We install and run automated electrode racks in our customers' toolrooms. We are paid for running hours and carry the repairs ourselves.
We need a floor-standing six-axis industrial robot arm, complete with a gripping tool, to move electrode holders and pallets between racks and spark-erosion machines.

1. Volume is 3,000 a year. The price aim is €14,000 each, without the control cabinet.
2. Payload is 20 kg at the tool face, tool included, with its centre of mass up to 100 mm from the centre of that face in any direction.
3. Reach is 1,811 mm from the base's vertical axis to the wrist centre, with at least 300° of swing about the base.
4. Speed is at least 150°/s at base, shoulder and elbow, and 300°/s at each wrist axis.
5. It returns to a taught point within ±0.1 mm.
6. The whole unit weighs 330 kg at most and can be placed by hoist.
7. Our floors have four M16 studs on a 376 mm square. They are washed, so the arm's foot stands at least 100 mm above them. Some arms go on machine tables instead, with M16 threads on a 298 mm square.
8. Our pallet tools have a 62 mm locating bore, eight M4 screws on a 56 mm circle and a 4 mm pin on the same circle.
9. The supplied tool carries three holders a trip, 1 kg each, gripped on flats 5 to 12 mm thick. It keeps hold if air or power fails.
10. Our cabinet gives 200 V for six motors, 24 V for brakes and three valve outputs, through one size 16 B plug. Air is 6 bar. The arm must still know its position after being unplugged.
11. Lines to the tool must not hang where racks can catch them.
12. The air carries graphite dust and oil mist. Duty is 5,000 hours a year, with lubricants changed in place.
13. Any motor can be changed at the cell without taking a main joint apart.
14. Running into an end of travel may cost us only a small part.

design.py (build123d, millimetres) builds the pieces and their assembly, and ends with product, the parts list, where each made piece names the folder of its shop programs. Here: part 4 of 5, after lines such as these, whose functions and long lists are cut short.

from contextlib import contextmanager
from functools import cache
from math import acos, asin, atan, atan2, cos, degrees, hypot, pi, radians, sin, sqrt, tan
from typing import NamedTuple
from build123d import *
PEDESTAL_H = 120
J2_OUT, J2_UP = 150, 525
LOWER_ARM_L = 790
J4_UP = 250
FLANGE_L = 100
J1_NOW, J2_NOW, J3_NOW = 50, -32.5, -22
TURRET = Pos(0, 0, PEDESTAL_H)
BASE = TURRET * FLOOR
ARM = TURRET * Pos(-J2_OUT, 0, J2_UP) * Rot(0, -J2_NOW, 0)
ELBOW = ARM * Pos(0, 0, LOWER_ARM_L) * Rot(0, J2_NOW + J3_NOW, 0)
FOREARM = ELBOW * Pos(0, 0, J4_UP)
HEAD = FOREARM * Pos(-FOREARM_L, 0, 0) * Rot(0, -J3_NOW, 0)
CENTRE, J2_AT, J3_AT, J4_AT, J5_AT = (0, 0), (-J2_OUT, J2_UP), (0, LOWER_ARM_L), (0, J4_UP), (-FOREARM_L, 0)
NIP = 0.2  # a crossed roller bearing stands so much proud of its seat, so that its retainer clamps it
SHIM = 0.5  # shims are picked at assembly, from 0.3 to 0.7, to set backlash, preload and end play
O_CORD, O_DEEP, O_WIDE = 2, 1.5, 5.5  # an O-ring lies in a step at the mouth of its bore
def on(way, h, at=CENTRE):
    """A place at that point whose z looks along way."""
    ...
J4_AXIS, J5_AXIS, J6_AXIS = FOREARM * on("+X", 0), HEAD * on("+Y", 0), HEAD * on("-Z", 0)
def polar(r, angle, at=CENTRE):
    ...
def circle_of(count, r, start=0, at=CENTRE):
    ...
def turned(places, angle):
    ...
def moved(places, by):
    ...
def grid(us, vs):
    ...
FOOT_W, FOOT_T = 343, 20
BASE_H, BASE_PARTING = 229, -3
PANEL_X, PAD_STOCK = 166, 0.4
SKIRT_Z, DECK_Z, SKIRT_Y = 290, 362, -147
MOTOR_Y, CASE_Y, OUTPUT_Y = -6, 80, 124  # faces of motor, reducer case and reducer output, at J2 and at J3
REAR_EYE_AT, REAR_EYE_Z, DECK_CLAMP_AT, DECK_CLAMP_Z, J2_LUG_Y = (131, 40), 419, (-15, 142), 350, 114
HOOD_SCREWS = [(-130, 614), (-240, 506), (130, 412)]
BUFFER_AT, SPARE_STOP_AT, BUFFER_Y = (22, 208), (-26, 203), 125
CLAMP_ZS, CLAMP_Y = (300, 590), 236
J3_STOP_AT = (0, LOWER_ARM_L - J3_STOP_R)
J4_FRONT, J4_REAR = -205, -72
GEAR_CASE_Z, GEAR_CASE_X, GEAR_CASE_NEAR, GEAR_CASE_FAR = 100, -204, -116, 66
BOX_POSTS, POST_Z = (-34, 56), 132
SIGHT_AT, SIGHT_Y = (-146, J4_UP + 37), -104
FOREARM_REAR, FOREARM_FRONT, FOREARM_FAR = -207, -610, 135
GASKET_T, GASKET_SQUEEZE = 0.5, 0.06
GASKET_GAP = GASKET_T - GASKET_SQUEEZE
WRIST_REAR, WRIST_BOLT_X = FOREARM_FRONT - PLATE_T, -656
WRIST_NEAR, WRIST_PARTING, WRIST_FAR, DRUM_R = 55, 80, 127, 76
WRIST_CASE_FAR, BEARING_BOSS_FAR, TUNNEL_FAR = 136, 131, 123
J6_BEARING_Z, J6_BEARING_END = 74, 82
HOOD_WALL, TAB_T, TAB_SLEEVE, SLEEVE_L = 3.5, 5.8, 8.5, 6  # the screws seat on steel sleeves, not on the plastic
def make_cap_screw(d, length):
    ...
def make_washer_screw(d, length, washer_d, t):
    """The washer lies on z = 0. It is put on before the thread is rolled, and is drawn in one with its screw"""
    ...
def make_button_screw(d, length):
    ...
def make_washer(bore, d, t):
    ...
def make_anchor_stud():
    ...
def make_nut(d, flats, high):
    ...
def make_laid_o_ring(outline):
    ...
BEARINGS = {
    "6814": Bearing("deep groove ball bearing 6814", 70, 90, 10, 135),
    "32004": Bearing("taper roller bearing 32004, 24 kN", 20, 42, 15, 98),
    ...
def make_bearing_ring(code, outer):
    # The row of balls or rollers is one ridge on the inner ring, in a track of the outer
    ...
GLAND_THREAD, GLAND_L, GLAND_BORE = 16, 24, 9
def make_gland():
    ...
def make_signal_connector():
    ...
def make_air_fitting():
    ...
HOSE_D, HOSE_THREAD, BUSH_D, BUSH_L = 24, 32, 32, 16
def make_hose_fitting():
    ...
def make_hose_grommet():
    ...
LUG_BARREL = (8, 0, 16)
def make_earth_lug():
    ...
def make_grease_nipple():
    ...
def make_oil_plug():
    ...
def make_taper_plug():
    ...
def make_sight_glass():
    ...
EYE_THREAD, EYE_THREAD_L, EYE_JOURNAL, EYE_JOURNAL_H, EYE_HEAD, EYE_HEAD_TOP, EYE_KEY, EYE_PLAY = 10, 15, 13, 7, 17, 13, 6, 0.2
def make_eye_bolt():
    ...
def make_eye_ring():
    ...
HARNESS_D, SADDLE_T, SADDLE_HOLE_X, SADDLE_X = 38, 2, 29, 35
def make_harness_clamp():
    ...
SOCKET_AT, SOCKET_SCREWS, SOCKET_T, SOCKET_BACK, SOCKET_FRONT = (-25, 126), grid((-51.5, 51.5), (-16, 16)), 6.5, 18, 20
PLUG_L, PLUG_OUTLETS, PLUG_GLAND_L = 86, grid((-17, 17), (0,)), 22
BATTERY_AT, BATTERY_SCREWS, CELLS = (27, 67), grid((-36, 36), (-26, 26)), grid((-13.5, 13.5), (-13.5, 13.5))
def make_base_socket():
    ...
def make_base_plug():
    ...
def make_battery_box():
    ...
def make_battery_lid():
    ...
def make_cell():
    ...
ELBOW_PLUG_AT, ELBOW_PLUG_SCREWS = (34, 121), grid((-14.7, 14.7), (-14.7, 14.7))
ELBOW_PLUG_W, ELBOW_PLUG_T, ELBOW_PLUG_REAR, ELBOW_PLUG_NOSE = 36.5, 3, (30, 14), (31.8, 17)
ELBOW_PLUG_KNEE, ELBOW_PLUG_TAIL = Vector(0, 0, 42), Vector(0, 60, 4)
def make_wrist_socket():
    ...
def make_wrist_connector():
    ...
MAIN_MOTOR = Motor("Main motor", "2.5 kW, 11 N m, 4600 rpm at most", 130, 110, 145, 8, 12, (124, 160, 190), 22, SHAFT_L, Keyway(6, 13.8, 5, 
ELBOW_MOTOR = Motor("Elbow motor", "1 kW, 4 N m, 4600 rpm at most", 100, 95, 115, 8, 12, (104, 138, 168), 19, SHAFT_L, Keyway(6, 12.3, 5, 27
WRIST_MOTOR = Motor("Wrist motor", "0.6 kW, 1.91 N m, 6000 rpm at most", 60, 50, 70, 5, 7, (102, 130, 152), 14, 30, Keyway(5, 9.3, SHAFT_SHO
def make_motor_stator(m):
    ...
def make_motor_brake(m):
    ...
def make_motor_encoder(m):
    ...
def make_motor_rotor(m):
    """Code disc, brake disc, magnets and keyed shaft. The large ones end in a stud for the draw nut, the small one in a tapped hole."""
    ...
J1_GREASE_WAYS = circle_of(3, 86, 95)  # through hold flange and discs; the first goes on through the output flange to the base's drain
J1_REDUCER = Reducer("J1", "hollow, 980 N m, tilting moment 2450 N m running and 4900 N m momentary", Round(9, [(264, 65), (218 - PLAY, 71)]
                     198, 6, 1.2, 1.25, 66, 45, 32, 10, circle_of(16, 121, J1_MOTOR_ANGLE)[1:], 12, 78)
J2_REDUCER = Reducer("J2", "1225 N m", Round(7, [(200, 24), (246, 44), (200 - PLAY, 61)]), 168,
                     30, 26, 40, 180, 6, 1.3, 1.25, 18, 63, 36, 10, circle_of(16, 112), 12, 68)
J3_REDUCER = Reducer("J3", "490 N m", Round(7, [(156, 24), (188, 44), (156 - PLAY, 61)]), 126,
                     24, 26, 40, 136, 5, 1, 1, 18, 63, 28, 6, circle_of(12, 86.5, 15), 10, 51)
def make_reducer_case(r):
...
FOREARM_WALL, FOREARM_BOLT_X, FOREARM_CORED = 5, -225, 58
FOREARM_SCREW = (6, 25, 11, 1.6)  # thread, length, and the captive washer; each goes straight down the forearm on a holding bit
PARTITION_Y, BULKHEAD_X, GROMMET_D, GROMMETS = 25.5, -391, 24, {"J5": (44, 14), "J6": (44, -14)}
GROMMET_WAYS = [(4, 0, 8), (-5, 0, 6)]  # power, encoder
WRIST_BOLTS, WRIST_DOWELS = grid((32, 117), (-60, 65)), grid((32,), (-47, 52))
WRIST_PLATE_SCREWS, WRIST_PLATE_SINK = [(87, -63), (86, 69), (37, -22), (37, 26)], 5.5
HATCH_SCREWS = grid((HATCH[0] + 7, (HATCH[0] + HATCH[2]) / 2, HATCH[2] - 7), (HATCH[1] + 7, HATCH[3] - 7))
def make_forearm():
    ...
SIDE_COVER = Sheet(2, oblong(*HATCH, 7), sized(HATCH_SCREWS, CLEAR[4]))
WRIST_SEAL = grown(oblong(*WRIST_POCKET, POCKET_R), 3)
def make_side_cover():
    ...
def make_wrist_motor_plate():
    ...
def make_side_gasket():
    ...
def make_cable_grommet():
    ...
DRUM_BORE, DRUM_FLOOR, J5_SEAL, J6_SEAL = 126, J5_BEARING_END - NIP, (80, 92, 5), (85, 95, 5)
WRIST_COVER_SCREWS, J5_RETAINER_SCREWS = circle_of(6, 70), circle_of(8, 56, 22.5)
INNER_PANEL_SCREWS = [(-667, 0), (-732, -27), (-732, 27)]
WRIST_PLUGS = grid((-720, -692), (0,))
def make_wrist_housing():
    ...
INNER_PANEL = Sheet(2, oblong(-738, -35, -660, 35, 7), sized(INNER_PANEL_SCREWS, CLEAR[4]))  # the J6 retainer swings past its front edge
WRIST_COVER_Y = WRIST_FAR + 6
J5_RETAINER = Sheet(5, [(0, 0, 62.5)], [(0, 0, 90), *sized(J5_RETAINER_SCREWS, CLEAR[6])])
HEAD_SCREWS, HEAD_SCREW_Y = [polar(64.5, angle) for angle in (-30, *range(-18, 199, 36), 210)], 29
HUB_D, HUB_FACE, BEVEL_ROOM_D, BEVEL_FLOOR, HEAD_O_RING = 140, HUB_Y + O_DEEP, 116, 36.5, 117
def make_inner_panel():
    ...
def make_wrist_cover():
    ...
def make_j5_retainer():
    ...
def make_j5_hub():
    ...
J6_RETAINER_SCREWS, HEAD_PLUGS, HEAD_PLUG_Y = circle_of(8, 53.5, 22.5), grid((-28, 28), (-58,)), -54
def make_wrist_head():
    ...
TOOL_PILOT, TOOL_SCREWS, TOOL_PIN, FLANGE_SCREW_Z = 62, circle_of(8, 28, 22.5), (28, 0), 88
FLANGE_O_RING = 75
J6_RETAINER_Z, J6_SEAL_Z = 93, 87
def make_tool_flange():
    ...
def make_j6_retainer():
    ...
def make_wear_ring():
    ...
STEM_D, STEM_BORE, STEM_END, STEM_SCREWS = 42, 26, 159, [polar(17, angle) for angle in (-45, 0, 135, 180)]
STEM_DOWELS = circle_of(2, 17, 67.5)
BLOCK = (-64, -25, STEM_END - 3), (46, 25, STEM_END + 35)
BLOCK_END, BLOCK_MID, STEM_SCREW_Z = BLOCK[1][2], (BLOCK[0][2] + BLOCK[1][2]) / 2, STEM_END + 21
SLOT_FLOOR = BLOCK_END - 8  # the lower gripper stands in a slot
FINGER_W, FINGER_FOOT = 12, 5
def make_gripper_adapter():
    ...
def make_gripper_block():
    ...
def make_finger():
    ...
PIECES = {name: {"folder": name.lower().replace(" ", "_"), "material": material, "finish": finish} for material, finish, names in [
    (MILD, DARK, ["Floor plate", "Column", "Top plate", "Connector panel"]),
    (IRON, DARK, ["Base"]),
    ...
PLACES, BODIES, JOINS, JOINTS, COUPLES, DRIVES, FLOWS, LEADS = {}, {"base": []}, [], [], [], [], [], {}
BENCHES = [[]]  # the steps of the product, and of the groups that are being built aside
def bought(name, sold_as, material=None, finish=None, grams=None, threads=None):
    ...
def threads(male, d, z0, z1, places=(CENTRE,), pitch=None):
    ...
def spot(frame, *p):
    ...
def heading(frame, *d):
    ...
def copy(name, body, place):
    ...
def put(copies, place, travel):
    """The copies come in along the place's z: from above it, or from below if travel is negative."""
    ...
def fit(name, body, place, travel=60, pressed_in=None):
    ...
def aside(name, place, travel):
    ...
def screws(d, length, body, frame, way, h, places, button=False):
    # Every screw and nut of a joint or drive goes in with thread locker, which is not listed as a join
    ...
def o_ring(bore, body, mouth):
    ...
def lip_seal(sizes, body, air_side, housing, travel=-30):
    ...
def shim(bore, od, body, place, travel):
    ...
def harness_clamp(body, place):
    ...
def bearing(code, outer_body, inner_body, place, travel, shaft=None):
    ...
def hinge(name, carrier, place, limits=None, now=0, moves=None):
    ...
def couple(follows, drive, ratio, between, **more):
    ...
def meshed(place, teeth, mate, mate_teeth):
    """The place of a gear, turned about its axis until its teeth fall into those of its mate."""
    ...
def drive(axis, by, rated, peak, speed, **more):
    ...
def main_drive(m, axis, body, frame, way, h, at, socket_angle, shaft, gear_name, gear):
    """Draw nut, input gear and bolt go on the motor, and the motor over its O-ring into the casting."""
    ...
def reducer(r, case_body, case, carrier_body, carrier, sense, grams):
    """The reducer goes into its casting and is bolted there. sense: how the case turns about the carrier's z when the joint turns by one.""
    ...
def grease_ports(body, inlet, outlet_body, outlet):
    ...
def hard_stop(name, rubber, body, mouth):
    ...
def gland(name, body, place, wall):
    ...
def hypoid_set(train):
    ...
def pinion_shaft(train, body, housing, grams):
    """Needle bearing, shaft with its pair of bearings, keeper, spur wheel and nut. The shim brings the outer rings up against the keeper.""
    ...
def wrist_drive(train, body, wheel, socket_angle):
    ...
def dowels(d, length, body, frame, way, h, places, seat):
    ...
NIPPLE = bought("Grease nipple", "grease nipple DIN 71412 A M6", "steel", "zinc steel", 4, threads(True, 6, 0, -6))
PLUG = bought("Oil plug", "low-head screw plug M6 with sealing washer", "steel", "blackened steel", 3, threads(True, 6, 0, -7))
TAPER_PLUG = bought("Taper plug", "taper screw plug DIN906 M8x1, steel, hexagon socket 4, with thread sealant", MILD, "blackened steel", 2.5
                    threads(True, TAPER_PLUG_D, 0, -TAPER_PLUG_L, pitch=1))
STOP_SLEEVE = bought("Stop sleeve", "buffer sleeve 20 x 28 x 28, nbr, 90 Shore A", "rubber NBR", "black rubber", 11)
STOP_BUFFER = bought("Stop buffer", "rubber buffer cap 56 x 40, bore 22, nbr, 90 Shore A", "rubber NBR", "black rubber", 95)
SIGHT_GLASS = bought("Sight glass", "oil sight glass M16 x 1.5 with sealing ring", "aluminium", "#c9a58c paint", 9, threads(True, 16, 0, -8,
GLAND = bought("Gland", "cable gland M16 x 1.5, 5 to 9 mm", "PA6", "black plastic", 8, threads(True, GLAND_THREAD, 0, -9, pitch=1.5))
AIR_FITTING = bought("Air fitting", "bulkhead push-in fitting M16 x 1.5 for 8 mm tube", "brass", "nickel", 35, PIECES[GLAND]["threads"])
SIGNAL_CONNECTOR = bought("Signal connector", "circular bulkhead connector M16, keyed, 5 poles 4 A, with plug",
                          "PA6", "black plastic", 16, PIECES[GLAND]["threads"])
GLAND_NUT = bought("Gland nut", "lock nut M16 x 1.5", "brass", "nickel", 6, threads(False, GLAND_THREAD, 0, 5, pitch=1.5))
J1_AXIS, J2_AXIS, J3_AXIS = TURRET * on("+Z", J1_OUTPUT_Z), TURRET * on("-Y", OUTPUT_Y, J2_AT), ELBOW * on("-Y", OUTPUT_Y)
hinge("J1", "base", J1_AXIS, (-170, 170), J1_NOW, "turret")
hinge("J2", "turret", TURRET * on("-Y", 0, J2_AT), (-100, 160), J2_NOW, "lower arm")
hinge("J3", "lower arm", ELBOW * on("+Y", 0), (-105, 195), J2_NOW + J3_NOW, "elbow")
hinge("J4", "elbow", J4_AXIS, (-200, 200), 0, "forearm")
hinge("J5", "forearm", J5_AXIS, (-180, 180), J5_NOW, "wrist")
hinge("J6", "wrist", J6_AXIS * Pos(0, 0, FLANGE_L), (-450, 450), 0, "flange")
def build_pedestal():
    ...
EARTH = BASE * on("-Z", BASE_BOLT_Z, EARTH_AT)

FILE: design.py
def build_waist():
    centre_gear, panel = BASE, BASE * on("+X", PANEL_X + PANEL.t)
    with aside("waist", BASE, 100):
        fit("Base", "base", BASE)
        put([copy(TAPER_PLUG, "base", BASE * on("+Z", BASE_H, at)) for at in DECK_PLUGS], BASE, 20)
        fit(bought("Earth lug", "angled crimp lug M6 for a 4 mm2 earth wire", "copper", "zinc steel", 3), "base", EARTH, 20)
        screws(6, 10, "base", EARTH, "+Z", 1, [CENTRE])
        o_ring(TUBE_D, "base", BASE * Pos(0, 0, TUBE_SEAT_Z))
        fit("Cable tube", "base", BASE)
        screws(4, 12, "base", BASE, "+Z", TUBE_SEAT_Z + 4, TUBE_SCREWS)
        o_ring(92, "base", J1_AXIS)
        o_ring(J1_DRAIN_O_RING, "base", BASE * on("+Z", J1_OUTPUT_Z, J1_GREASE_WAYS[0]))
        stop = BASE * on("+Z", BASE_H, BASE_STOP_AT)
        dowels(*STOP_DOWEL, "base", stop, "+Z", -STOP_DOWEL[1] / 2, STOP_DOWELS, "Base-1")
        fit("Stop block", "base", stop)
        screws(12, 40, "base", stop, "+Z", STOP_FOOT_T, STOP_BLOCK_SCREWS)
        with aside("turret", TURRET, 200):
            turret = fit("Turret", "turret", TURRET)
            lip_seal(TUBE_SEAL, "turret", TURRET * on("-Z", TUBE_SEAL_Z), turret, 80)
            reducer(J1_REDUCER, "turret", J1_AXIS, "base", BASE * on("+Z", J1_OUTPUT_Z), 1, 23000)
            hard_stop("Stop pin", STOP_SLEEVE, "turret", TURRET * on("-Z", SKIRT_Z, TURRET_STOP_AT))
        screws(12, 40, "base", BASE, "-Z", BASE_BOLT_Z, J1_REDUCER.output_bolts())
    for at in FOOT_BOLTS:
        fit("Foot washer", "base", BASE * on("+Z", FOOT_T, at), 20)
        screws(16, 40, "base", BASE, "+Z", FOOT_T + 3, [at])
    with aside("panel", panel, BAR_L + 20):
        bar = BASE * on("+X", PANEL_X - BAR_L, BAR_AT)
        fit("Connector panel", "base", BASE * on("+X", PANEL_X))
        fit("Clamp bar", "base", bar, -20)
        screws(5, 12, "base", panel * Pos(*BAR_AT), "+Z", 0, BAR_SCREWS)
        harness_clamp("base", bar * on("-Y", -BAR_T / 2, (0, BAR_CLAMP_Z)))
        gland(AIR_FITTING, "base", panel * Pos(*AIR_INLET_AT), PANEL.t)
    screws(6, 12, "base", panel, "+Z", 0, PANEL_SCREWS)
    connector = ("rectangular heavy-duty connector size 16 B, keyed, with earth and four modules: "
                 "two of 3 contacts 40 A and 4 contacts 10 A at 830 V, one of 8 contacts 16 A at 400 V, one of 36 signal contacts 4 A")
    fit(bought("Base socket", connector, "aluminium", "#8d9389 paint", 230), "base", panel * Pos(*SOCKET_AT), 40)
    screws(4, 10, "base", panel * Pos(*SOCKET_AT), "+Z", SOCKET_T, SOCKET_SCREWS)
    batteries = panel * Pos(*BATTERY_AT)
    fit(bought("Battery box", "panel battery holder for 4 C cells, 6 V, with contacts, blocking diode and PTC fuse", "ABS", "black plastic", 70),
        "base", batteries)
    put([copy(bought("Cell", "alkaline cell C (LR14) 1.5 V", "steel", "#2a4f9a paint", 68), "base", batteries * Pos(*at)) for at in CELLS], panel, 60)
    fit(bought("Battery lid", "lid of the battery holder, with contacts", "ABS", "black plastic", 25), "base", batteries)
    screws(4, 12, "base", batteries, "+Z", 7, BATTERY_SCREWS)
    fit(bought("Base plug", connector, "aluminium", "#8d9389 paint", 480), "base", panel * Pos(*SOCKET_AT), 40)

    with aside("riser clamp", TURRET, 60):
        fit("Riser bracket", "turret", TURRET * Pos(0, 0, DECK_Z))
        harness_clamp("turret", TURRET * on("-X", RISER_X, (0, RISER_CLAMP_Z)))
    screws(6, 16, "turret", TURRET, "+Z", DECK_Z + RISER_T, RISER_SCREWS, button=True)
    shaft = meshed(TURRET * on("+Z", DECK_Z, J1_MOTOR_AT), J1_PINION_ROW.count, centre_gear, WHEEL_ROW.count) * Rot(180, 0, 0)
    drive("J1", main_drive(MAIN_MOTOR, "J1", "turret", TURRET, "+Z", DECK_Z, J1_MOTOR_AT, 180, shaft, "J1 pinion", J1_PINION), 980, 2450, 195)
    hinge("J1 centre gear", "turret", TURRET * Pos(0, 0, CENTRE_BEARING_ZS[1]))
    couple("J1 centre gear", "J1 crank 1", -J1_REDUCER.ratio() / J1_REDUCER.pins, ["Centre gear-1", "J1 reducer crank-1"], planet=True)
    couple("J1 rotor", "J1 centre gear", WHEEL_ROW.count / J1_PINION_ROW.count, ["J1 pinion-1", "Centre wheel-1"])
    grease_ports("turret", TURRET * on("+Z", DECK_Z, J1_INLET), "base", BASE * on("+Y", J1_DRAIN_Y, J1_DRAIN_AT))
    sold_as = "swivel eye bolt M10 to EN 1677-1, 400 kg in any direction"
    eye = (bought("Eye bolt", sold_as, "alloy steel", "zinc steel", 26, threads(True, EYE_THREAD, 0, -EYE_THREAD_L)),
           bought("Eye ring", sold_as, "alloy steel", "zinc steel", 77))
    for at, z in EYES:
        seat = TURRET * on("+Z", z, at)
        put([copy(name, "turret", seat) for name in eye], seat, 60)


def build_shoulder():
    reducer(J2_REDUCER, "turret", J2_AXIS, "lower arm", ARM * on("-Y", OUTPUT_Y), -1, 16000)
    with aside("lower arm", ARM * on("+Y", 0), 100):
        fit("Lower arm", "lower arm", ARM)
        for at in (CENTRE, J3_AT):
            o_ring(HUB_O_RING, "lower arm", ARM * on("-Y", OUTPUT_Y, at))
        put([copy(TAPER_PLUG, "lower arm", ARM * on("+Y", ARM_DRAINS.h, at)) for at in ARM_DRAINS.places], ARM * on("+Y", 0), 110)
        hard_stop("Buffer pin", STOP_BUFFER, "lower arm", ARM * on("-Y", BUFFER_Y, BUFFER_AT))
        hard_stop("Stop pin", STOP_SLEEVE, "lower arm", ARM * on("-Y", BUFFER_Y, J3_STOP_AT))
    screws(12, 40, "lower arm", ARM, "+Y", ARM_BOLT_Y, J2_REDUCER.output_bolts())
    drive("J2", main_drive(MAIN_MOTOR, "J2", "turret", TURRET, "-Y", MOTOR_Y, J2_AT, 0, ARM * on("+Y", MOTOR_Y), "J2 input gear", J2_INPUT_GEAR),
          1225, 3000, 175)
    couple("J2 rotor", "J2 crank 1", J2_REDUCER.ratio() / J2_REDUCER.pins, ["J2 input gear-1", "J2 reducer crank-1"], planet=True)
    grease_ports("turret", TURRET * on("-Y", MOTOR_Y, J2_PORTS[0]), "turret", TURRET * on("-Y", MOTOR_Y, J2_PORTS[1]))


def build_elbow():
    with aside("elbow", ELBOW * on("-Y", 0), 100):
        casing = fit("Elbow casing", "elbow", ELBOW)
        reducer(J3_REDUCER, "elbow", J3_AXIS, "lower arm", ARM * on("-Y", OUTPUT_Y, J3_AT), -1, 9300)
        bearing("71914", "elbow", "forearm", J4_AXIS * Pos(0, 0, J4_BEARING_XS[0]), -60)
        lip_seal(J4_FRONT_SEAL, "elbow", J4_AXIS * Pos(0, 0, J4_FRONT), casing)
        fit("J4 spindle", "forearm", J4_AXIS, -170)
        fit("J4 spacer", "forearm", J4_AXIS, 130)
        shim(70, 80, "forearm", J4_AXIS * Pos(0, 0, J4_HUB[0] - SHIM), 90)  # backlash
        key = copy(bought("J4 key", "parallel key DIN 6885 A 12 x 8 x 28", "steel", "steel", 20), "forearm", J4_AXIS)
        BENCHES[-1].append({"put": [key], "path": [[8 * v for v in heading(J4_AXIS, 1, 0, 0)], [80 * v for v in heading(J4_AXIS, 0, 0, 1)]]})
        ring = fit(bought("J4 hypoid ring", hypoid_set(J4_TRAIN), "alloy steel", "ground steel", 2300), "forearm", J4_AXIS, 90)
        shim(70, 80, "forearm", J4_AXIS * Pos(0, 0, J4_HUB[1]), 60)  # preload
        o_ring(J4_COVER_PILOT, "elbow", J4_AXIS * Pos(0, 0, J4_REAR))
        dowels(6, 16, "elbow", J4_AXIS, "+Z", J4_REAR - 9, J4_COVER_DOWELS, casing)
        cover = fit("J4 cover", "elbow", J4_AXIS)
        screws(6, 20, "elbow", J4_AXIS, "+Z", J4_REAR + J4_COVER_T, J4_COVER_SCREWS)
        bearing("71914", "elbow", "forearm", J4_AXIS * Pos(0, 0, J4_BEARING_XS[1]), 60)
        o_ring(int(RELIEF_D), "forearm", J4_AXIS * Pos(0, 0, RELIEF_END - (RELIEF_W - O_DEEP) / 2))
        fit("Ring nut", "forearm", J4_AXIS)
        PIECES["J4 spindle"]["threads"] = threads(True, NUT_THREAD, SPINDLE_END, RELIEF_END, pitch=NUT_PITCH)
        PIECES["Ring nut"]["threads"] = threads(False, NUT_THREAD, RELIEF_END + 0.5, SPINDLE_END + 1, pitch=NUT_PITCH)
        lip_seal(J4_REAR_SEAL, "elbow", FOREARM * on("-X", RING_NUT_X + 1 + J4_REAR_SEAL[2]), cover)
        wheel = pinion_shaft(J4_TRAIN, "elbow", casing, 175)
        dowels(6, 20, "elbow", ELBOW, "-Z", GEAR_CASE_Z + 8, J4_DOWELS, casing)
        fit("J4 gasket", "elbow", ELBOW * Pos(0, 0, GEAR_CASE_Z - GASKET_T + GASKET_SQUEEZE / 2), -30)
        fit("J4 motor plate", "elbow", ELBOW * Pos(0, 0, J4_TRAIN.h), -30)
        screws(5, 20, "elbow", ELBOW, "-Z", J4_TRAIN.h, J4_PLATE_SCREWS)
        j4_motor = wrist_drive(J4_TRAIN, "elbow", wheel, 90)
        fit(SIGHT_GLASS, "elbow", ELBOW * on("-Y", SIGHT_Y, SIGHT_AT))
        fit(PLUG, "elbow", ELBOW * on("+Z", J4_FILLER_Z, J4_FILLER_AT))
        fit(PLUG, "elbow", ELBOW * on("-Y", J4_DRAIN_Y, J4_DRAIN_AT))
    screws(10, 40, "lower arm", ARM, "+Y", ARM_BOLT_Y, J3_REDUCER.output_bolts(J3_AT))
    drive("J3", main_drive(ELBOW_MOTOR, "J3", "elbow", ELBOW, "-Y", MOTOR_Y, CENTRE, 90, ARM * on("+Y", MOTOR_Y, J3_AT), "J3 input gear", J3_INPUT_GEAR),
          470, 1000, 180)
    couple("J3 rotor", "J3 crank 1", J3_REDUCER.ratio() / J3_REDUCER.pins, ["J3 input gear-1", "J3 reducer crank-1"], planet=True)
    drive("J4", j4_motor, 61, 167, 360)
    couple("J4 pinion", "J4", HYPOID_RATIO, ["J4 hypoid pinion-1", ring])
    grease_ports("elbow", ELBOW * on("-Y", MOTOR_Y, J3_PORTS[0]), "elbow", ELBOW * on("-Y", MOTOR_Y, J3_PORTS[1]))

def build_wrist():
    dowels(6, 16, "forearm", FOREARM, "-X", SPINDLE_FACE + 9, [SPINDLE_DOWEL], "J4 spindle-1")
    [forearm] = put([copy("Forearm", "forearm", FOREARM)], J4_AXIS, -60)
    screw = bought("Forearm screw", "socket cap screw M6 x 25, class 10.9, with captive plain washer to ISO 10644, type S", "alloy steel", "blackened steel",
                   8.5, threads(True, 6, -1, FOREARM_SCREW[-1] - FOREARM_SCREW[1]))
    put([copy(screw, "forearm", FOREARM * on("-X", FOREARM_BOLT_X, at)) for at in SPINDLE_SCREWS], J4_AXIS, FOREARM_FRONT - FOREARM_BOLT_X - 30)
    for at in GROMMETS.values():
        fit(bought("Cable grommet", "split strain relief grommet for a hole of 24 and cables of 8 and 6", "rubber NBR", "black rubber", 7),
            "forearm", FOREARM * on("-X", BULKHEAD_X, at), 30, forearm)
    drum = FOREARM * on("+Y", 0, J5_AT)
    with aside("wrist unit", J4_AXIS, -180):
        housing = fit("Wrist housing", "forearm", FOREARM)
        put([copy(TAPER_PLUG, "forearm", FOREARM * on("+Y", TUNNEL_FAR, at)) for at in WRIST_PLUGS], drum, 20)
        bearing("7013", "forearm", "wrist", drum * Pos(0, 0, J5_BEARING_Y), 70)
        fit("J5 retainer", "forearm", drum * Pos(0, 0, J5_BEARING_END))
        screws(6, 16, "forearm", drum, "+Z", J5_BEARING_END + J5_RETAINER.t, J5_RETAINER_SCREWS, button=True)
        lip_seal(J5_SEAL, "forearm", drum * Pos(0, 0, WRIST_NEAR), housing)
        with aside("J5 hub", J5_AXIS, -80):
            fit("J5 hub", "wrist", J5_AXIS)
            with aside("J6 stem", J5_AXIS, -80):
                stem = fit(bought("Bevel wheel", "lapped bevel gear, module 2, 56 teeth, on a splined stem", "alloy steel", "ground steel",
                                  780, threads(False, 8, STEM_TIP - 1, STEM_TIP - 19)), "J6 stem", STEM)
                shim(25, 31, "J6 stem", J5_AXIS * Pos(0, 0, STEM_BEARING_YS[0] - SHIM), 70)
            bearing("32005", "wrist", "J6 stem", J5_AXIS * Pos(0, 0, STEM_BEARING_YS[0]), 70, stem)
        shim(70, 80, "wrist", J5_AXIS * Pos(0, 0, J5_BEARING_END), 60)
        j5_ring = fit(bought("J5 hypoid ring", hypoid_set(J5_TRAIN), "alloy steel", "ground steel", 690), "wrist", J5_AXIS)
        screws(5, 16, "wrist", J5_AXIS, "+Z", J5_RING_SEAT, J5_RING_SCREWS)
        wheels = [pinion_shaft(train, "forearm", housing, 400) for train in (J5_TRAIN, J6_TRAIN)]
        shim(25, 31, "J6 stem", J5_AXIS * Pos(0, 0, J6_HUB_Y - SHIM), 70)  # backlash
        # Ring and bearing are pressed on before the wrist head is fitted, with the bevel wheel's face on the anvil
        j6_ring = fit(bought("J6 hypoid ring", hypoid_set(J6_TRAIN), "alloy steel", "ground steel", 950), "J6 stem", STEM, 70, stem)
        bearing("32004", "forearm", "J6 stem", drum * Pos(0, 0, STEM_BEARING_YS[1]), 40, stem)
        fit(bought("Stem washer", "heavy washer DIN 6340 M8", "steel", "zinc steel", 11), "J6 stem", STEM * Pos(0, 0, STEM_TIP))
        screws(8, 20, "J6 stem", STEM, "+Z", STEM_TIP + 4, [CENTRE], button=True)
        shim(35, 42, "forearm", drum * Pos(0, 0, STEM_TIP), 30)  # preload
        o_ring(DRUM_BORE, "forearm", drum * Pos(0, 0, WRIST_FAR))
        fit("Wrist cover", "forearm", drum)
        screws(4, 14, "forearm", drum, "+Z", WRIST_COVER_Y, WRIST_COVER_SCREWS)
        fit(SIGHT_GLASS, "forearm", drum * Pos(0, 0, WRIST_COVER_Y))
        o_ring(HEAD_O_RING, "wrist", J5_AXIS * on("-Z", HUB_Y))
        [head] = put([copy("Wrist head", "wrist", HEAD)], J5_AXIS, -60)
        screws(5, 25, "wrist", HEAD, "-Y", HEAD_SCREW_Y, HEAD_SCREWS)
        fit("Wear ring", "wrist", J6_AXIS, 70)
        lip_seal(NECK_SEAL, "wrist", J6_AXIS * Pos(0, 0, NECK_SEAL_Z), head, 60)
        with aside("flange", J6_AXIS, 70):
            fit("Tool flange", "flange", J6_AXIS)
            bearing("8008", "wrist", "flange", J6_AXIS * Pos(0, 0, J6_BEARING_Z), -30)
            o_ring(FLANGE_O_RING, "flange", J6_AXIS * on("-Z", J6_BEARING_Z))
            fit(bought("Bevel ring", "lapped bevel gear, module 2, 40 teeth, bore 50", "alloy steel", "ground steel",
                       560, threads(False, 3, J6_BEARING_Z, J6_BEARING_Z - 8, FLANGE_SCREWS)), "flange", J6_AXIS, -30)
            screws(3, 20, "flange", J6_AXIS, "+Z", FLANGE_SCREW_Z, FLANGE_SCREWS)
        o_ring(BEARINGS["8008"].od, "wrist", J6_AXIS * Pos(0, 0, J6_BEARING_END - NIP / 2))
        retainer = fit("J6 retainer", "wrist", J6_AXIS)
        screws(3, 16, "wrist", J6_AXIS, "+Z", J6_RETAINER_Z - 3, J6_RETAINER_SCREWS)
        lip_seal(J6_SEAL, "wrist", J6_AXIS * on("-Z", J6_SEAL_Z + J6_SEAL[2]), retainer)
        put([copy(PLUG, "wrist", HEAD * on("-Y", HEAD_PLUG_Y, at)) for at in HEAD_PLUGS], J5_AXIS, -30)
        fit("Inner panel", "forearm", FOREARM * on("-Y", WRIST_NEAR))
        screws(4, 10, "forearm", FOREARM, "-Y", WRIST_NEAR - INNER_PANEL.t, INNER_PANEL_SCREWS, button=True)
        dowels(6, 28, "forearm", FOREARM, "+X", WRIST_REAR - 8, WRIST_DOWELS, housing)
        fit(bought("Wrist seal", "O-ring 111 x 2, nbr, laid in an oblong groove", "rubber NBR", "black rubber", 1.4),
            "forearm", FOREARM * on("+X", WRIST_REAR - O_DEEP / 2), 30)
        fit("Wrist motor plate", "forearm", FOREARM * on("+X", WRIST_REAR))
        screws(5, 16, "forearm", FOREARM, "+X", FOREARM_FRONT - WRIST_PLATE_SINK, WRIST_PLATE_SCREWS)
        drive("J5", wrist_drive(J5_TRAIN, "forearm", wheels[0], 0), 61, 167, 360)
        drive("J6", wrist_drive(J6_TRAIN, "forearm", wheels[1], 0), 43, 79, 550, **{"with": "J5"})
    for at in WRIST_BOLTS:
        screws(8, 60, "forearm", FOREARM, "-X", WRIST_BOLT_X, [at])
    fit("Side gasket", "forearm", FOREARM * on("+Y", FOREARM_FAR - GASKET_SQUEEZE / 2))
    fit("Side cover", "forearm", FOREARM * on("+Y", FOREARM_FAR + GASKET_GAP))
    screws(4, 10, "forearm", FOREARM, "+Y", FOREARM_FAR + GASKET_GAP + SIDE_COVER.t, HATCH_SCREWS, button=True)
    hinge("J6 stem", "wrist", J5_AXIS * Pos(0, 0, STEM_BEARING_YS[0]))
    couple("J5 pinion", "J5", -HYPOID_RATIO, ["J5 hypoid pinion-1", j5_ring])
    couple("J6 stem", "J6", -BEVEL_TEETH[1] / BEVEL_TEETH[0], ["Bevel wheel-1", "Bevel ring-1"])
    # The stem rides in the J5 hub, so pinion and motor of J6 also turn by 50 and 66 for each turn of J5
    couple("J6 pinion", "J6 stem", HYPOID_RATIO, ["J6 hypoid pinion-1", j6_ring])


def box_wall(way, at):
    """A place on the tub's near wall or the lid's far wall, which lean by their draft."""
    lean = (BOX_SEAM - at[1]) * tan(radians(BOX_DRAFT))
    return ELBOW * on(way, (BOX_NEAR if way == "-Y" else BOX_FAR) + lean, at) * Rot(BOX_DRAFT, 0, 0)


WRIST_CONNECTOR = ELBOW * on("-X", GEAR_CASE_X, ELBOW_PLUG_AT)


def build_covers():
    harness_clamp("turret", TURRET * on("+Z", DECK_CLAMP_Z, DECK_CLAMP_AT))
    for z in CLAMP_ZS:
        harness_clamp("lower arm", ARM * on("+Y", CLAMP_Y, (0, z)))
    harness_clamp("elbow", ELBOW * on("+Y", GEAR_CASE_FAR, ELBOW_CLAMP_AT))
    connector = "circular bayonet connector MIL-DTL-26482 shell size 20, keyed, 28 poles 13 A, flange socket with angled plug"
    fit(bought("Wrist socket", connector, "aluminium", "#85858a paint", 50), "elbow", WRIST_CONNECTOR)
    screws(3, 10, "elbow", WRIST_CONNECTOR, "+Z", ELBOW_PLUG_T, ELBOW_PLUG_SCREWS)
    fit(bought("Wrist connector", connector, "aluminium", "#85858a paint", 160), "elbow", WRIST_CONNECTOR)
    for name, body, frame, places in (("Shoulder hood", "turret", TURRET, HOOD_SCREWS), ("Elbow hood", "elbow", ELBOW, ELBOW_HOOD_SCREWS)):
        put([copy(name, body, frame)], frame * on("-Y", 0), 240)
        put([copy(bought("Tab sleeve", "steel spacer sleeve 6.2 x 8.5 x 6", "steel", "zinc steel", 1.3), body, frame * on("-Y", MOTOR_Y, at)) for at in places],
            frame * on("-Y", 0), 20)
        screws(6, 16, body, frame, "-Y", MOTOR_Y - SLEEVE_L, places, button=True)
    with aside("motor cover", ELBOW * on("-Y", 0), 200):
        fit("J4 motor cover", "elbow", ELBOW * on("+Y", COVER_Y))
        for name, at in zip((SIGNAL_CONNECTOR, AIR_FITTING), COVER_GLANDS):
            gland(name, "elbow", ELBOW * on("-Y", COVER_Y, at), COVER_T)
    screws(5, 10, "elbow", ELBOW, "+Z", COVER_TOP + 2 * COVER_T, COVER_SCREWS, button=True)
    screws(5, 10, "elbow", ELBOW, "-X", COVER_FRONT - COVER_T, [(COVER_STAY_Y, COVER_STAY_Z)], button=True)
    with aside("valve box", ELBOW, 240):
        fit("Box bracket", "elbow", ELBOW * Pos(0, 0, POST_Z))
        fit("Box tub", "elbow", ELBOW, 200)
        put([copy("Box pillar", "elbow", ELBOW * on("+Z", BOX_INSIDE, at)) for at in PILLARS], ELBOW, 120)
        screws(5, 16, "elbow", ELBOW, "-Z", POST_Z, PILLARS)
        valves, board = ELBOW * on("+Z", BOX_INSIDE, VALVE_AT), ELBOW * on("+Z", BOX_INSIDE + BOARD_LIFT, BOARD_AT)
        fit(bought("Valve block", "manifold with inlet check valve and three 5/2 solenoid valves 24 V 1 W", "aluminium", "aluminium", 240),
            "elbow", valves, 200)
        screws(4, 14, "elbow", valves, "+Z", 6, VALVE_SCREWS)
        put([copy(bought("Board spacer", "spacer sleeve 3.2 x 6 x 5", "PA6", "white plastic", 0.2), "elbow", board * on("+Z", -BOARD_LIFT, at))
             for at in BOARD_SCREWS], ELBOW, 200)
        fit("Valve board", "elbow", board, 200)
        screws(3, 14, "elbow", board, "+Z", BOARD_T, BOARD_SCREWS)
        for at in BOX_GLANDS:
            gland(GLAND, "elbow", box_wall("-Y", at), BOX_WALL)
        with aside("lid", ELBOW, 110):
            wall = box_wall("+Y", HOSE_AT)
            fit("Box lid", "elbow", ELBOW)
            fit(bought("Hose fitting", "conduit gland M32 x 1.5 for a 24 mm hose", "PA6", "black plastic", 18, threads(True, HOSE_THREAD, 0, -10, pitch=1.5)),
                "elbow", wall, 30)
            fit(bought("Hose nut", "lock nut M32 x 1.5", "brass", "nickel", 14, threads(False, HOSE_THREAD, 0, 5, pitch=1.5)),
                "elbow", wall * Pos(0, 0, -BOX_WALL - 5), -12)
        screws(5, 10, "elbow", ELBOW, "+Z", BOX_TOP, PILLARS, button=True)
    screws(8, 16, "elbow", ELBOW, "+Z", BOX_FLOOR, POST_SCREWS)
    put([copy("Hose guard", "elbow", ELBOW * on("-Z", GUARD_TOP))], ELBOW * on("+X", 0), 200)
    screws(5, 10, "elbow", ELBOW, "+X", BRACKET_BACK + GUARD_T, GUARD_SCREWS, button=True)


GRIPPERS = {"lower": J6_AXIS * on("+Z", SLOT_FLOOR), "front": J6_AXIS * on("-X", BLOCK[0][0], (0, BLOCK_MID)),
            "rear": J6_AXIS * on("+X", BLOCK[1][0], (0, BLOCK_MID))}


def build_gripper():
    # A dead coil closes its gripper; without air the check valve and then the gripper's own spring keep the work
    sold_as = "parallel gripper with double-acting air cylinder and grip-keeping spring, normally closed, 6 mm stroke a jaw, 200 N at 6 bar"
    dowels(4, 10, "flange", J6_AXIS, "+Z", FLANGE_L - 5.5, [TOOL_PIN], "Tool flange-1")
    with aside("adapter", J6_AXIS, 60):
        adapter = fit("Gripper adapter", "flange", J6_AXIS)
        fit(bought("Hose grommet", "rubber hose grommet with collar, 24 x 32 x 16", "rubber NBR", "black rubber", 11),
            "flange", J6_AXIS * Pos(0, 0, FLANGE_L), -30, adapter)
    screws(4, 12, "flange", J6_AXIS, "+Z", FLANGE_L + 6, TOOL_SCREWS)
    dowels(4, 10, "flange", J6_AXIS, "+Z", STEM_END - 5.5, STEM_DOWELS, adapter)
    fit("Gripper block", "flange", J6_AXIS)
    screws(4, 30, "flange", J6_AXIS, "+Z", STEM_SCREW_Z, STEM_SCREWS)
    for name, place in GRIPPERS.items():
        jaws = {f"{name} jaw {k + 1}": place * Rot(0, 0, 180 * k) * Pos(JAW_X, 0) for k in range(2)}
        body, *slides = put([copy(bought("Gripper body", sold_as, "aluminium", "#3a3f3a paint", 170), "flange", place),
                             *[copy(bought("Gripper jaw", sold_as, "steel", "steel", 18, threads(False, 3, JAW_TOP, JAW_TOP - 7, JAW_SCREWS)), jaw, at)
                               for jaw, at in jaws.items()]], place, 40)
        screws(4, 20, "flange", place, "+Z", GRIPPER_SEAT, GRIPPER_SCREWS)
        for (jaw, at), slide in zip(jaws.items(), slides):
            fit("Finger", jaw, at * Pos(0, 0, JAW_TOP))
            screws(3, 10, jaw, at, "+Z", JAW_TOP + FINGER_FOOT, JAW_SCREWS)
            JOINTS.append({"name": jaw, "type": "slide", "on": "flange", "moves": jaw, "at": spot(at, 0, 0, GRIPPER_L - 7),
                           "axis": heading(at, 1, 0, 0), "range": [-JAW_STROKE, JAW_STROKE]})
            # One piston and one valve work both jaws of a gripper; each jaw is listed as a drive of its own
            DRIVES.append({"joint": jaw, "by": [body, slide], "rated": 200, "peak": 200, "speed": 100})


for build in (build_pedestal, build_waist, build_shoulder, build_elbow, build_wrist, build_covers, build_gripper):
    build()


# ---------------------------------------------------------------- cables and hoses
# Each air tube is drawn only where it is outside the tool hose, and the sponge wrap that fills each clamp is left off
CABLES = []
HYBRID_D, HARNESS_BEND = 14, 45
# Below the cable tube the harness lies in a slack coil, well clear of the base's wall, that opens and closes with J1 like a clock spring.
# It is laid and clamped free of twist at J1 = 0. The coil takes its share of J1's angle, and the upright run twists by the rest.
# Between the clamps of panel and riser the strands are greased and not tied; all are robot cables for torsion of 360 degrees a metre each way
SLACK_R, SLACK_WRAP, SLACK_END, SLACK_SHARE, SLACK_BEND = 76, 440, 265, 0.7, 55  # radius and wrap at J1 = 0, angle of the fixed end
SLACK_LEAD, SLACK_ZS, SLACK_TAIL = [(0, 0, 135), (16, 28, 100)], (10, 40, 105, 140, 145), (58, *SOCKET_AT)  # corners into the coil, of the coil and out of it
# Between spindle and bulkhead the wrist motors' cables lie in slack turns round the tool hose, which wind and unwind with J4
J4_SLACK_TURNS, J4_SLACK_R, J4_SLACK_PITCH, J4_SLACK_X, J4_SLACK_AT = 2, 46, 24, -248, (0, 8)
STRANDS = {"J1": (12, -92), "J2": (12, -148), "J1 encoder": (6, -54), "J2 encoder": (6, 174), "valves": (7, -28),  # diameter, angle round the wrist's hybrid cable
           "J4": (8, 2), "J4 encoder": (6, 32), "J3": (10, 68), "J3 encoder": (6, 104), "air": (8, 140)}


def run(body, frame, *places, radius=None):
    return [(body, Vector(spot(frame, *p)), radius) for p in places]


def ways_of(path):
    return [(b[1] - a[1]).normalized() for a, b in zip(path, path[1:])]


def beside(path, offset):
    """The run of one strand of a bundle."""
    ways, strand = ways_of(path), []
    for (body, p, radius), a, b in zip(path, ways[:1] + ways, ways + ways[-1:]):
        share = offset.dot(b) / (1 + a.dot(b))
        strand.append((body, p + offset - a * share, radius and radius - offset.dot(b) / (a.cross(b).length + 1e-9)))
        offset -= (a + b) * share
    return strand


def cable(d, path, bend=4, finish="black rubber"):
    """Each corner becomes an arc of its own radius or of so many diameters, as far as its neighbours leave room."""
    ways = ways_of(path)
    wanted = [0, *[(radius or bend * d) * tan(radians(a.get_angle(b)) / 2) for (_, _, radius), a, b in zip(path[1:], ways, ways[1:])], 0]
    room = [(b[1] - a[1]).length / (p + q + 1e-9) for a, b, p, q in zip(path, path[1:], wanted, wanted[1:])]
    through = []
    for k, (body, p, _) in enumerate(path):
        reach = wanted[k] * min(1, *room[max(k - 1, 0):k + 1])
        for side, way, carrier in zip((-1, 1), (ways[max(k - 1, 0)], ways[min(k, len(ways) - 1)]), body if isinstance(body, tuple) else (body, body)):
            if not through or (p + way * side * reach - Vector(through[-1][1])).length > 2:
                through.append([carrier, list(p + way * side * reach), list(way)])
    CABLES.append({"d": d, "finish": finish, "through": through})


def lead(name, straight):
    body, plug, way = LEADS[name]
    return [(body, Vector(plug) - Vector(way) * length, None) for length in (straight, 0)]


def slack_coil(j1):
    """Its corners in the base at that angle of J1. It keeps its length, so it widens as it unwinds."""
    wrap = SLACK_WRAP - SLACK_SHARE * j1
    r, step = SLACK_R * SLACK_WRAP / wrap, wrap / len(SLACK_ZS)
    coil = [(*polar(r / cos(radians(step / 2)), k * step), z) for k, z in enumerate(SLACK_ZS, 1)]
    return [*turned(SLACK_LEAD + coil, SLACK_END - wrap), SLACK_TAIL]


def lay_harness():
    """Clamps hold the bundle on both sides of J1, J2 and J3. It crosses to the elbow behind the J3 stop lug, where the lower arm never comes."""
    r, loop_y, socket_x, (socket_y, socket_z), clamp_x = HARNESS_D / 2, 270, PANEL_X + PANEL.t - SOCKET_BACK, SOCKET_AT, ELBOW_CLAMP_AT[0]
    down = run("turret", TURRET, (0, 0, RISER_CLAMP_Z)) + run("base", BASE, *slack_coil(J1_NOW), (socket_x, *SOCKET_AT), radius=SLACK_BEND)
    up = (down[:1] + run("turret", TURRET, (0, 0, 441), (-9, 82, 441), *[(DECK_CLAMP_AT[0], y, DECK_CLAMP_Z + r) for y in (97, loop_y)], radius=HARNESS_BEND)
          + run("turret", TURRET, (-J2_OUT, loop_y, 400), radius=60)
          + run("lower arm", ARM, (0, loop_y, 0), *[(0, CLAMP_Y + r, z) for z in (CLAMP_ZS[0] - 30, CLAMP_ZS[1] + 30)], (0, loop_y, LOWER_ARM_L), radius=60)
          + run("elbow", ELBOW, (clamp_x, loop_y + 10, 170), (clamp_x, GEAR_CASE_FAR + r, 170), radius=HARNESS_BEND))

    def strand(name, end):
        """From the base socket to the height at which it leaves the bundle: above the riser clamp, or below the elbow's."""
        d, angle = STRANDS.get(name, (HARNESS_D, 0))
        offset, in_coil = (Vector(*polar(r - d / 2, angle - twist)) for twist in (0, (1 - SLACK_SHARE) * J1_NOW))
        way_up = down[:1] + run("turret", TURRET, (0, 0, end)) if end > DECK_Z else up + run("elbow", ELBOW, (clamp_x, GEAR_CASE_FAR + r, end))
        return beside(down, in_coil)[:0:-1] + beside(way_up, offset)

    def to_cover(at, *bends):
        return run("elbow", ELBOW, *bends, *[(at[0], COVER_Y + y, at[1]) for y in (30, 9)])

    branches = {"J1": (546, [(-12, 66, 546), (-14, 66, 468)], 26), "J1 encoder": (448, [], 16),  # where it leaves, its corners, straight length at the plug
                "J2": (430, [], 36), "J2 encoder": (412, [(-68, -82, 450)], 14),
                "J3": (68, [(-184, 34, 66)], 22), "J3 encoder": (86, [(-132, -6, -16), (-52, -96, -72)], 18),
                "J4": (92, [(-159, 5, 9), (-158, 20, -59)], 30), "J4 encoder": (90, [(-126, -8, -82)], 21)}
    for name, (end, bends, straight) in branches.items():
        body = LEADS[name][0]
        cable(STRANDS[name][0], strand(name, end) + run(body, TURRET if body == "turret" else ELBOW, *bends) + lead(name, straight), 3.2)
    loop = run("elbow", ELBOW, (-122, 86, 32), (-90, 58, -16), (-146, -28, 12))
    cable(HYBRID_D, strand("wrist", 78) + loop + run("elbow", WRIST_CONNECTOR, ELBOW_PLUG_TAIL * 1.3 - ELBOW_PLUG_KNEE * 0.3, ELBOW_PLUG_TAIL), 3.2)
    y, z = ELBOW_PLUG_AT
    through_j4 = run("elbow", ELBOW, (GEAR_CASE_X + ELBOW_PLUG_REAR[1], y, z), (-12, y + 2, z), (-12, 0, J4_UP - 16), radius=36)
    turns = [(0, -16), (66, 0), *circle_of(4, J4_SLACK_R * sqrt(2), 70, J4_SLACK_AT) * J4_SLACK_TURNS]
    through_j4 += run("forearm", FOREARM, *[(J4_SLACK_X - k * J4_SLACK_PITCH / 4, *at) for k, at in enumerate(turns)], radius=J4_SLACK_R)
    for (axis, at), side in zip(GROMMETS.items(), (1, -1)):
        for name, (u, _, d), straight in zip((axis, f"{axis} encoder"), GROMMET_WAYS, (100, 18)):
            offset = Vector(spot(ELBOW, 0, *turned([(u, -4.2 * side)], 34)[0])) - ELBOW.position
            grommet = run("forearm", FOREARM, *[(BULKHEAD_X + x, at[0] + u, at[1]) for x in (30, u - 28)])
            cable(d, beside(through_j4, offset) + grommet + lead(name, straight), 3.2)
    cable(STRANDS["valves"][0], strand("valves", 84) + to_cover(COVER_GLANDS[0], (-142, 24, 70), (-106, -72, 52)), 3.2)
    air = strand("air", 62)  # 6 bar
    (_, y, z), drop_x = (BASE.inverse() * Pos(air[0][1])).position, socket_x - 17
    inlet = run("base", BASE, (PANEL_X + PANEL.t - 9, *AIR_INLET_AT), (drop_x, *AIR_INLET_AT), (drop_x, y, z))
    cable(STRANDS["air"][0], inlet + air[1:] + to_cover(COVER_GLANDS[1], (-152, 68, 52), (-106, -80, 12)), 3.2)
    y, z, x = socket_y + 33, socket_z - 10, EARTH_AT[0] + LUG_BARREL[0]
    backup = (PANEL_X + PANEL.t - 50, *BATTERY_AT), (x, *BATTERY_AT), (x, y, z), (socket_x, y, z)
    cable(3, run("base", BASE, *backup), finish="red plastic")
    earth = (socket_x, y, socket_z), (drop_x, y, socket_z), (x, EARTH_AT[1], socket_z)
    cable(4, run("base", BASE, *earth) + run("base", EARTH, LUG_BARREL), finish="green plastic")
    plug = BASE * on("+X", PANEL_X + PANEL.t + PLUG_L + PLUG_GLAND_L, SOCKET_AT)
    for u, v in PLUG_OUTLETS:  # power and signal leads of the controller
        floor = 8 - PEDESTAL_H - SOCKET_AT[1]
        cable(15, run("base", plug, (u, v, 0), (u, v, 58), (u, floor, 95), (u, floor, 175)), 6)


def lay_tool_lines():
    """Signals and air loop from the motor cover into the valve box; six air tubes run from the valves through the tool hose to the grippers."""
    ends = (*moved([BOARD_INLET], BOARD_AT)[0], BOARD_TOP + 4), (VALVE_AT[0] + VALVE_XS[-1], VALVE_AT[1], VALVE_TOP)
    for d, (x, z), belly, at, end in zip((9, 8), COVER_GLANDS, ((8, -250, 84), (22, -256, 56)), BOX_GLANDS[::-1], ends):
        outside = run("elbow", ELBOW, (x, COVER_Y - GLAND_L, z), (x, COVER_Y - 66, z), belly)
        cable(d, outside + run("elbow", box_wall("-Y", at), (0, 0, 64), (0, 0, GLAND_L), (0, 0, -9), (0, 0, -38)) + run("elbow", ELBOW, end), 25)
    x, z = HOSE_AT
    mouth = (x, BOX_FAR - 15, z)
    cable(HOSE_D, run("elbow", ELBOW, mouth, (x, 55, z), (-21, 55, z - 4), (-65, 0, J4_UP + 6)) + run("forearm", FOREARM, (-548, 0, 6), (-680, 0, 75))
          + run(("forearm", "wrist"), HEAD, (0, 0, 50)) + run("flange", J6_AXIS, (0, 0, STEM_END)), 6.5)
    ports = [(BLOCK[1][0] + 10, 28, BLOCK_MID + 4), (8, 18, SLOT_FLOOR + 20), (-8, 18, SLOT_FLOOR + 20),
             (BLOCK[0][0] - 10, 28, BLOCK_MID + 4), (BLOCK[0][0] - 10, 28, BLOCK_MID - 6), (BLOCK[1][0] + 10, 28, BLOCK_MID - 6)]
    for (u, v), (px, py, pz), (vx, vy) in zip(circle_of(6, 4.2), ports, moved(grid(VALVE_XS, (8, 18)), VALVE_AT)):
        cable(4, run("elbow", ELBOW, (vx, vy, VALVE_TOP), (vx, vy, z + v), (x + u, -80 - u, z + v), (x + u, mouth[1], z + v)), finish="grey plastic")
        cable(4, run("flange", J6_AXIS, (u, -v, STEM_END - 2), (u, -v, BLOCK_MID + v), (u, 42, BLOCK_MID + v), (px, 42, pz), (px, py, pz)), 3.3, "grey plastic")
    for k, (outlet, coil) in enumerate(zip(moved(BOARD_OUTLETS, BOARD_AT), moved(grid(VALVE_XS, (-20,)), VALVE_AT))):  # a two-core lead for each solenoid
        cable(2.5, run("elbow", ELBOW, (*outlet, BOARD_TOP), (*outlet, 212 + 4 * k), (*coil, 212 + 4 * k), (*coil, VALVE_TOP)))


lay_harness()
lay_tool_lines()


def placed(name, piece):
    return [place * piece for place in PLACES[name]]


if __name__ == "__main__":
    assembly = Compound(children=[
        *placed("Floor plate", make_floor_plate()),  # Floor plate
        *placed("Column", make_column()),  # Column
        *placed("Top plate", make_top_plate()),  # Top plate
        *placed("Base", make_base()),  # Base
        *placed("Cable tube", make_cable_tube()),  # Cable tube
        *placed("Stop block", make_stop_block()),  # Stop block
        *placed("Stop pin", make_stop_pin()),  # Stop pin
        *placed("Turret", make_turret()),  # Turret
        *placed("Centre gear", make_centre_gear()),  # Centre gear
        *placed("Centre wheel", make_centre_wheel()),  # Centre wheel
        *placed("Connector panel", make_connector_panel()),  # Connector panel
        *placed("Clamp bar", make_clamp_bar()),  # Clamp bar
        *placed("Riser bracket", make_riser_bracket()),  # Riser bracket
        *placed("Draw nut", make_draw_nut()),  # Draw nut
        *placed("J1 pinion", make_j1_pinion()),  # J1 pinion
        *placed("Lower arm", make_lower_arm()),  # Lower arm
        *placed("Buffer pin", make_buffer_pin()),  # Buffer pin
        *placed("J2 input gear", make_j2_input_gear()),  # J2 input gear
        *placed("Elbow casing", make_elbow_casing()),  # Elbow casing
        *placed("J4 spindle", make_j4_spindle()),  # J4 spindle
        *placed("J4 spacer", make_j4_spacer()),  # J4 spacer
        *placed("J4 cover", make_j4_cover()),  # J4 cover
        *placed("Ring nut", make_ring_nut()),  # Ring nut
        *placed("Bearing keeper", make_bearing_keeper()),  # Bearing keeper
        *placed("Spur wheel", make_spur_wheel()),  # Spur wheel
        *placed("J4 gasket", make_j4_gasket()),  # J4 gasket
        *placed("J4 motor plate", make_j4_motor_plate()),  # J4 motor plate
        *placed("Spur pinion", make_spur_pinion()),  # Spur pinion
        *placed("J3 input gear", make_j3_input_gear()),  # J3 input gear

        *placed("Forearm", make_forearm()),  # Forearm
        *placed("Wrist housing", make_wrist_housing()),  # Wrist housing
        *placed("J5 retainer", make_j5_retainer()),  # J5 retainer
        *placed("J5 hub", make_j5_hub()),  # J5 hub
        *placed("Wrist head", make_wrist_head()),  # Wrist head
        *placed("Wear ring", make_wear_ring()),  # Wear ring
        *placed("Tool flange", make_tool_flange()),  # Tool flange
        *placed("J6 retainer", make_j6_retainer()),  # J6 retainer
        *placed("Wrist cover", make_wrist_cover()),  # Wrist cover
        *placed("Inner panel", make_inner_panel()),  # Inner panel
        *placed("Wrist motor plate", make_wrist_motor_plate()),  # Wrist motor plate
        *placed("Side gasket", make_side_gasket()),  # Side gasket
        *placed("Side cover", make_side_cover()),  # Side cover
        *placed("Shoulder hood", make_shoulder_hood()),  # Shoulder hood
        *placed("Elbow hood", make_elbow_hood()),  # Elbow hood
        *placed("J4 motor cover", make_j4_motor_cover()),  # J4 motor cover
        *placed("Box bracket", make_box_bracket()),  # Box bracket
        *placed("Box tub", make_box_tub()),  # Box tub
        *placed("Box pillar", make_box_pillar()),  # Box pillar
        *placed("Valve board", make_valve_board()),  # Valve board
        *placed("Box lid", make_box_lid()),  # Box lid
        *placed("Hose guard", make_hose_guard()),  # Hose guard
        *placed("Gripper adapter", make_gripper_adapter()),  # Gripper adapter
        *placed("Gripper block", make_gripper_block()),  # Gripper block
        *placed("Finger", make_finger()),  # Finger
        *placed("Anchor stud", make_anchor_stud()),  # Anchor stud
        *placed("Foot washer", make_washer(17, 30, 3)),  # Foot washer
        *placed("Anchor nut", make_nut(16, 24, 14.8)),  # Anchor nut
        *placed("Earth lug", make_earth_lug()),  # Earth lug
        *placed("Stop sleeve", make_stop_sleeve()),  # Stop sleeve
        *placed("Centre key", make_centre_key()),  # Centre key
        *placed("J1 reducer case", make_reducer_case(J1_REDUCER)),  # J1 reducer case
        *placed("J1 reducer carrier", make_reducer_carrier(J1_REDUCER)),  # J1 reducer carrier
        *placed("J1 reducer crank", make_reducer_crank(J1_REDUCER)),  # J1 reducer crank
        *placed("J1 reducer disc A", make_reducer_disc(J1_REDUCER, 0)),  # J1 reducer disc A
        *placed("J1 reducer disc B", make_reducer_disc(J1_REDUCER, 1)),  # J1 reducer disc B
        *placed("J1 reducer outer ring", make_bearing_ring("6814", outer=True)),  # J1 reducer outer ring
        *placed("J1 reducer inner ring", make_bearing_ring("6814", outer=False)),  # J1 reducer inner ring
        *placed("Harness clamp", make_harness_clamp()),  # Harness clamp
        *placed("Air fitting", make_air_fitting()),  # Air fitting
        *placed("Gland nut", make_nut(GLAND_THREAD, 20, 5)),  # Gland nut
        *placed("Base socket", make_base_socket()),  # Base socket
        *placed("Base plug", make_base_plug()),  # Base plug
        *placed("Battery box", make_battery_box()),  # Battery box
        *placed("Cell", make_cell()),  # Cell
        *placed("Battery lid", make_battery_lid()),  # Battery lid
        *placed("Main motor stator", make_motor_stator(MAIN_MOTOR)),  # Main motor stator
        *placed("Main motor rotor", make_motor_rotor(MAIN_MOTOR)),  # Main motor rotor
        *placed("Main motor brake", make_motor_brake(MAIN_MOTOR)),  # Main motor brake
        *placed("Main motor encoder", make_motor_encoder(MAIN_MOTOR)),  # Main motor encoder
        *placed("Grease nipple", make_grease_nipple()),  # Grease nipple
        *placed("Oil plug", make_oil_plug()),  # Oil plug
        *placed("Taper plug", make_taper_plug()),  # Taper plug
        *placed("Eye bolt", make_eye_bolt()),  # Eye bolt
        *placed("Eye ring", make_eye_ring()),  # Eye ring
        *placed("J2 reducer case", make_reducer_case(J2_REDUCER)),  # J2 reducer case
        *placed("J2 reducer carrier", make_reducer_carrier(J2_REDUCER)),  # J2 reducer carrier
        *placed("J2 reducer crank", make_reducer_crank(J2_REDUCER)),  # J2 reducer crank
        *placed("J2 reducer disc A", make_reducer_disc(J2_REDUCER, 0)),  # J2 reducer disc A
        *placed("J2 reducer disc B", make_reducer_disc(J2_REDUCER, 1)),  # J2 reducer disc B
        *placed("Stop buffer", make_stop_buffer()),  # Stop buffer
        *placed("J3 reducer case", make_reducer_case(J3_REDUCER)),  # J3 reducer case
        *placed("J3 reducer carrier", make_reducer_carrier(J3_REDUCER)),  # J3 reducer carrier
        *placed("J3 reducer crank", make_reducer_crank(J3_REDUCER)),  # J3 reducer crank
        *placed("J3 reducer disc A", make_reducer_disc(J3_REDUCER, 0)),  # J3 reducer disc A
        *placed("J3 reducer disc B", make_reducer_disc(J3_REDUCER, 1)),  # J3 reducer disc B
        *placed("J4 key", make_j4_key()),  # J4 key
        *placed("J4 hypoid ring", make_j4_hypoid_ring()),  # J4 hypoid ring
        *placed("Needle bearing", make_washer(NEEDLE[0] + NEEDLE_PLAY, *NEEDLE[1:])),  # Needle bearing
        *placed("J4 hypoid pinion", make_hypoid_pinion(J4_TRAIN)),  # J4 hypoid pinion
        *placed("Wheel key", make_wheel_key()),  # Wheel key
        *placed("Shaft nut", make_nut(SHAFT_THREAD, 18, 6)),  # Shaft nut
        *placed("Wrist motor stator", make_motor_stator(WRIST_MOTOR)),  # Wrist motor stator
        *placed("Wrist motor rotor", make_motor_rotor(WRIST_MOTOR)),  # Wrist motor rotor
        *placed("Wrist motor brake", make_motor_brake(WRIST_MOTOR)),  # Wrist motor brake
        *placed("Wrist motor encoder", make_motor_encoder(WRIST_MOTOR)),  # Wrist motor encoder
        *placed("Pinion washer", make_washer(5.5, 18, 2)),  # Pinion washer
        *placed("Sight glass", make_sight_glass()),  # Sight glass
        *placed("Elbow motor stator", make_motor_stator(ELBOW_MOTOR)),  # Elbow motor stator
        *placed("Elbow motor rotor", make_motor_rotor(ELBOW_MOTOR)),  # Elbow motor rotor
        *placed("Elbow motor brake", make_motor_brake(ELBOW_MOTOR)),  # Elbow motor brake
        *placed("Elbow motor encoder", make_motor_encoder(ELBOW_MOTOR)),  # Elbow motor encoder
        *placed("Forearm screw", make_washer_screw(*FOREARM_SCREW)),  # Forearm screw
        *placed("Cable grommet", make_cable_grommet()),  # Cable grommet
        *placed("Wrist seal", make_laid_o_ring(WRIST_SEAL)),  # Wrist seal
        *placed("J5 hypoid ring", make_j5_hypoid_ring()),  # J5 hypoid ring
        *placed("J6 hypoid ring", make_j6_hypoid_ring()),  # J6 hypoid ring
        *placed("Bevel wheel", make_bevel_wheel()),  # Bevel wheel
        *placed("Stem washer", make_washer(8.4, 23, 4)),  # Stem washer
        *placed("Bevel ring", make_bevel_ring()),  # Bevel ring
        *placed("J5 hypoid pinion", make_hypoid_pinion(J5_TRAIN)),  # J5 hypoid pinion
        *placed("J6 hypoid pinion", make_hypoid_pinion(J6_TRAIN)),  # J6 hypoid pinion
        *placed("Wrist socket", make_wrist_socket()),  # Wrist socket
        *placed("Wrist connector", make_wrist_connector()),  # Wrist connector
        *placed("Tab sleeve", make_washer(6.2, TAB_SLEEVE, SLEEVE_L)),  # Tab sleeve
        *placed("Signal connector", make_signal_connector()),  # Signal connector
        *placed("Valve block", make_valve_block()),  # Valve block
        *placed("Board spacer", make_washer(3.2, 6, BOARD_LIFT)),  # Board spacer
        *placed("Gland", make_gland()),  # Gland
        *placed("Hose fitting", make_hose_fitting()),  # Hose fitting
        *placed("Hose nut", make_nut(HOSE_THREAD, 36, 5)),  # Hose nut
        *placed("Hose grommet", make_hose_grommet()),  # Hose grommet
        *placed("Gripper body", make_gripper_body()),  # Gripper body
        *placed("Gripper jaw", make_gripper_jaw()),  # Gripper jaw
        *placed("Bearing 6814 inner ring", make_bearing_ring("6814", outer=False)),  # Bearing 6814 inner ring
        *placed("Bearing 6814 outer ring", make_bearing_ring("6814", outer=True)),  # Bearing 6814 outer ring
        *placed("Bearing 7013 inner ring", make_bearing_ring("7013", outer=False)),  # Bearing 7013 inner ring
        *placed("Bearing 7013 outer ring", make_bearing_ring("7013", outer=True)),  # Bearing 7013 outer ring
        *placed("Bearing 8008 inner ring", make_bearing_ring("8008", outer=False)),  # Bearing 8008 inner ring
        *placed("Bearing 8008 outer ring", make_bearing_ring("8008", outer=True)),  # Bearing 8008 outer ring
        *placed("Bearing 71914 inner ring", make_bearing_ring("71914", outer=False)),  # Bearing 71914 inner ring
        *placed("Bearing 71914 outer ring", make_bearing_ring("71914", outer=True)),  # Bearing 71914 outer ring
        *placed("Bearing 7203 inner ring", make_bearing_ring("7203", outer=False)),  # Bearing 7203 inner ring
        *placed("Bearing 7203 outer ring", make_bearing_ring("7203", outer=True)),  # Bearing 7203 outer ring
        *placed("Bearing 32004 inner ring", make_bearing_ring("32004", outer=False)),  # Bearing 32004 inner ring
        *placed("Bearing 32004 outer ring", make_bearing_ring("32004", outer=True)),  # Bearing 32004 outer ring
        *placed("Bearing 32005 inner ring", make_bearing_ring("32005", outer=False)),  # Bearing 32005 inner ring
        *placed("Bearing 32005 outer ring", make_bearing_ring("32005", outer=True)),  # Bearing 32005 outer ring
        *placed("Button screw M4x10", make_button_screw(4, 10)),  # Button screw M4x10
        *placed("Button screw M4x16", make_button_screw(4, 16)),  # Button screw M4x16
        *placed("Button screw M5x10", make_button_screw(5, 10)),  # Button screw M5x10
        *placed("Button screw M6x16", make_button_screw(6, 16)),  # Button screw M6x16
        *placed("Button screw M8x20", make_button_screw(8, 20)),  # Button screw M8x20
        *placed("Cap screw M3x10", make_cap_screw(3, 10)),  # Cap screw M3x10
        *placed("Cap screw M3x14", make_cap_screw(3, 14)),  # Cap screw M3x14
        *placed("Cap screw M3x16", make_cap_screw(3, 16)),  # Cap screw M3x16
        *placed("Cap screw M3x20", make_cap_screw(3, 20)),  # Cap screw M3x20
        *placed("Cap screw M4x10", make_cap_screw(4, 10)),  # Cap screw M4x10
        *placed("Cap screw M4x12", make_cap_screw(4, 12)),  # Cap screw M4x12
        *placed("Cap screw M4x14", make_cap_screw(4, 14)),  # Cap screw M4x14
        *placed("Cap screw M4x20", make_cap_screw(4, 20)),  # Cap screw M4x20
        *placed("Cap screw M4x30", make_cap_screw(4, 30)),  # Cap screw M4x30
        *placed("Cap screw M5x12", make_cap_screw(5, 12)),  # Cap screw M5x12
        *placed("Cap screw M5x14", make_cap_screw(5, 14)),  # Cap screw M5x14
        *placed("Cap screw M5x16", make_cap_screw(5, 16)),  # Cap screw M5x16
        *placed("Cap screw M5x20", make_cap_screw(5, 20)),  # Cap screw M5x20
        *placed("Cap screw M5x25", make_cap_screw(5, 25)),  # Cap screw M5x25
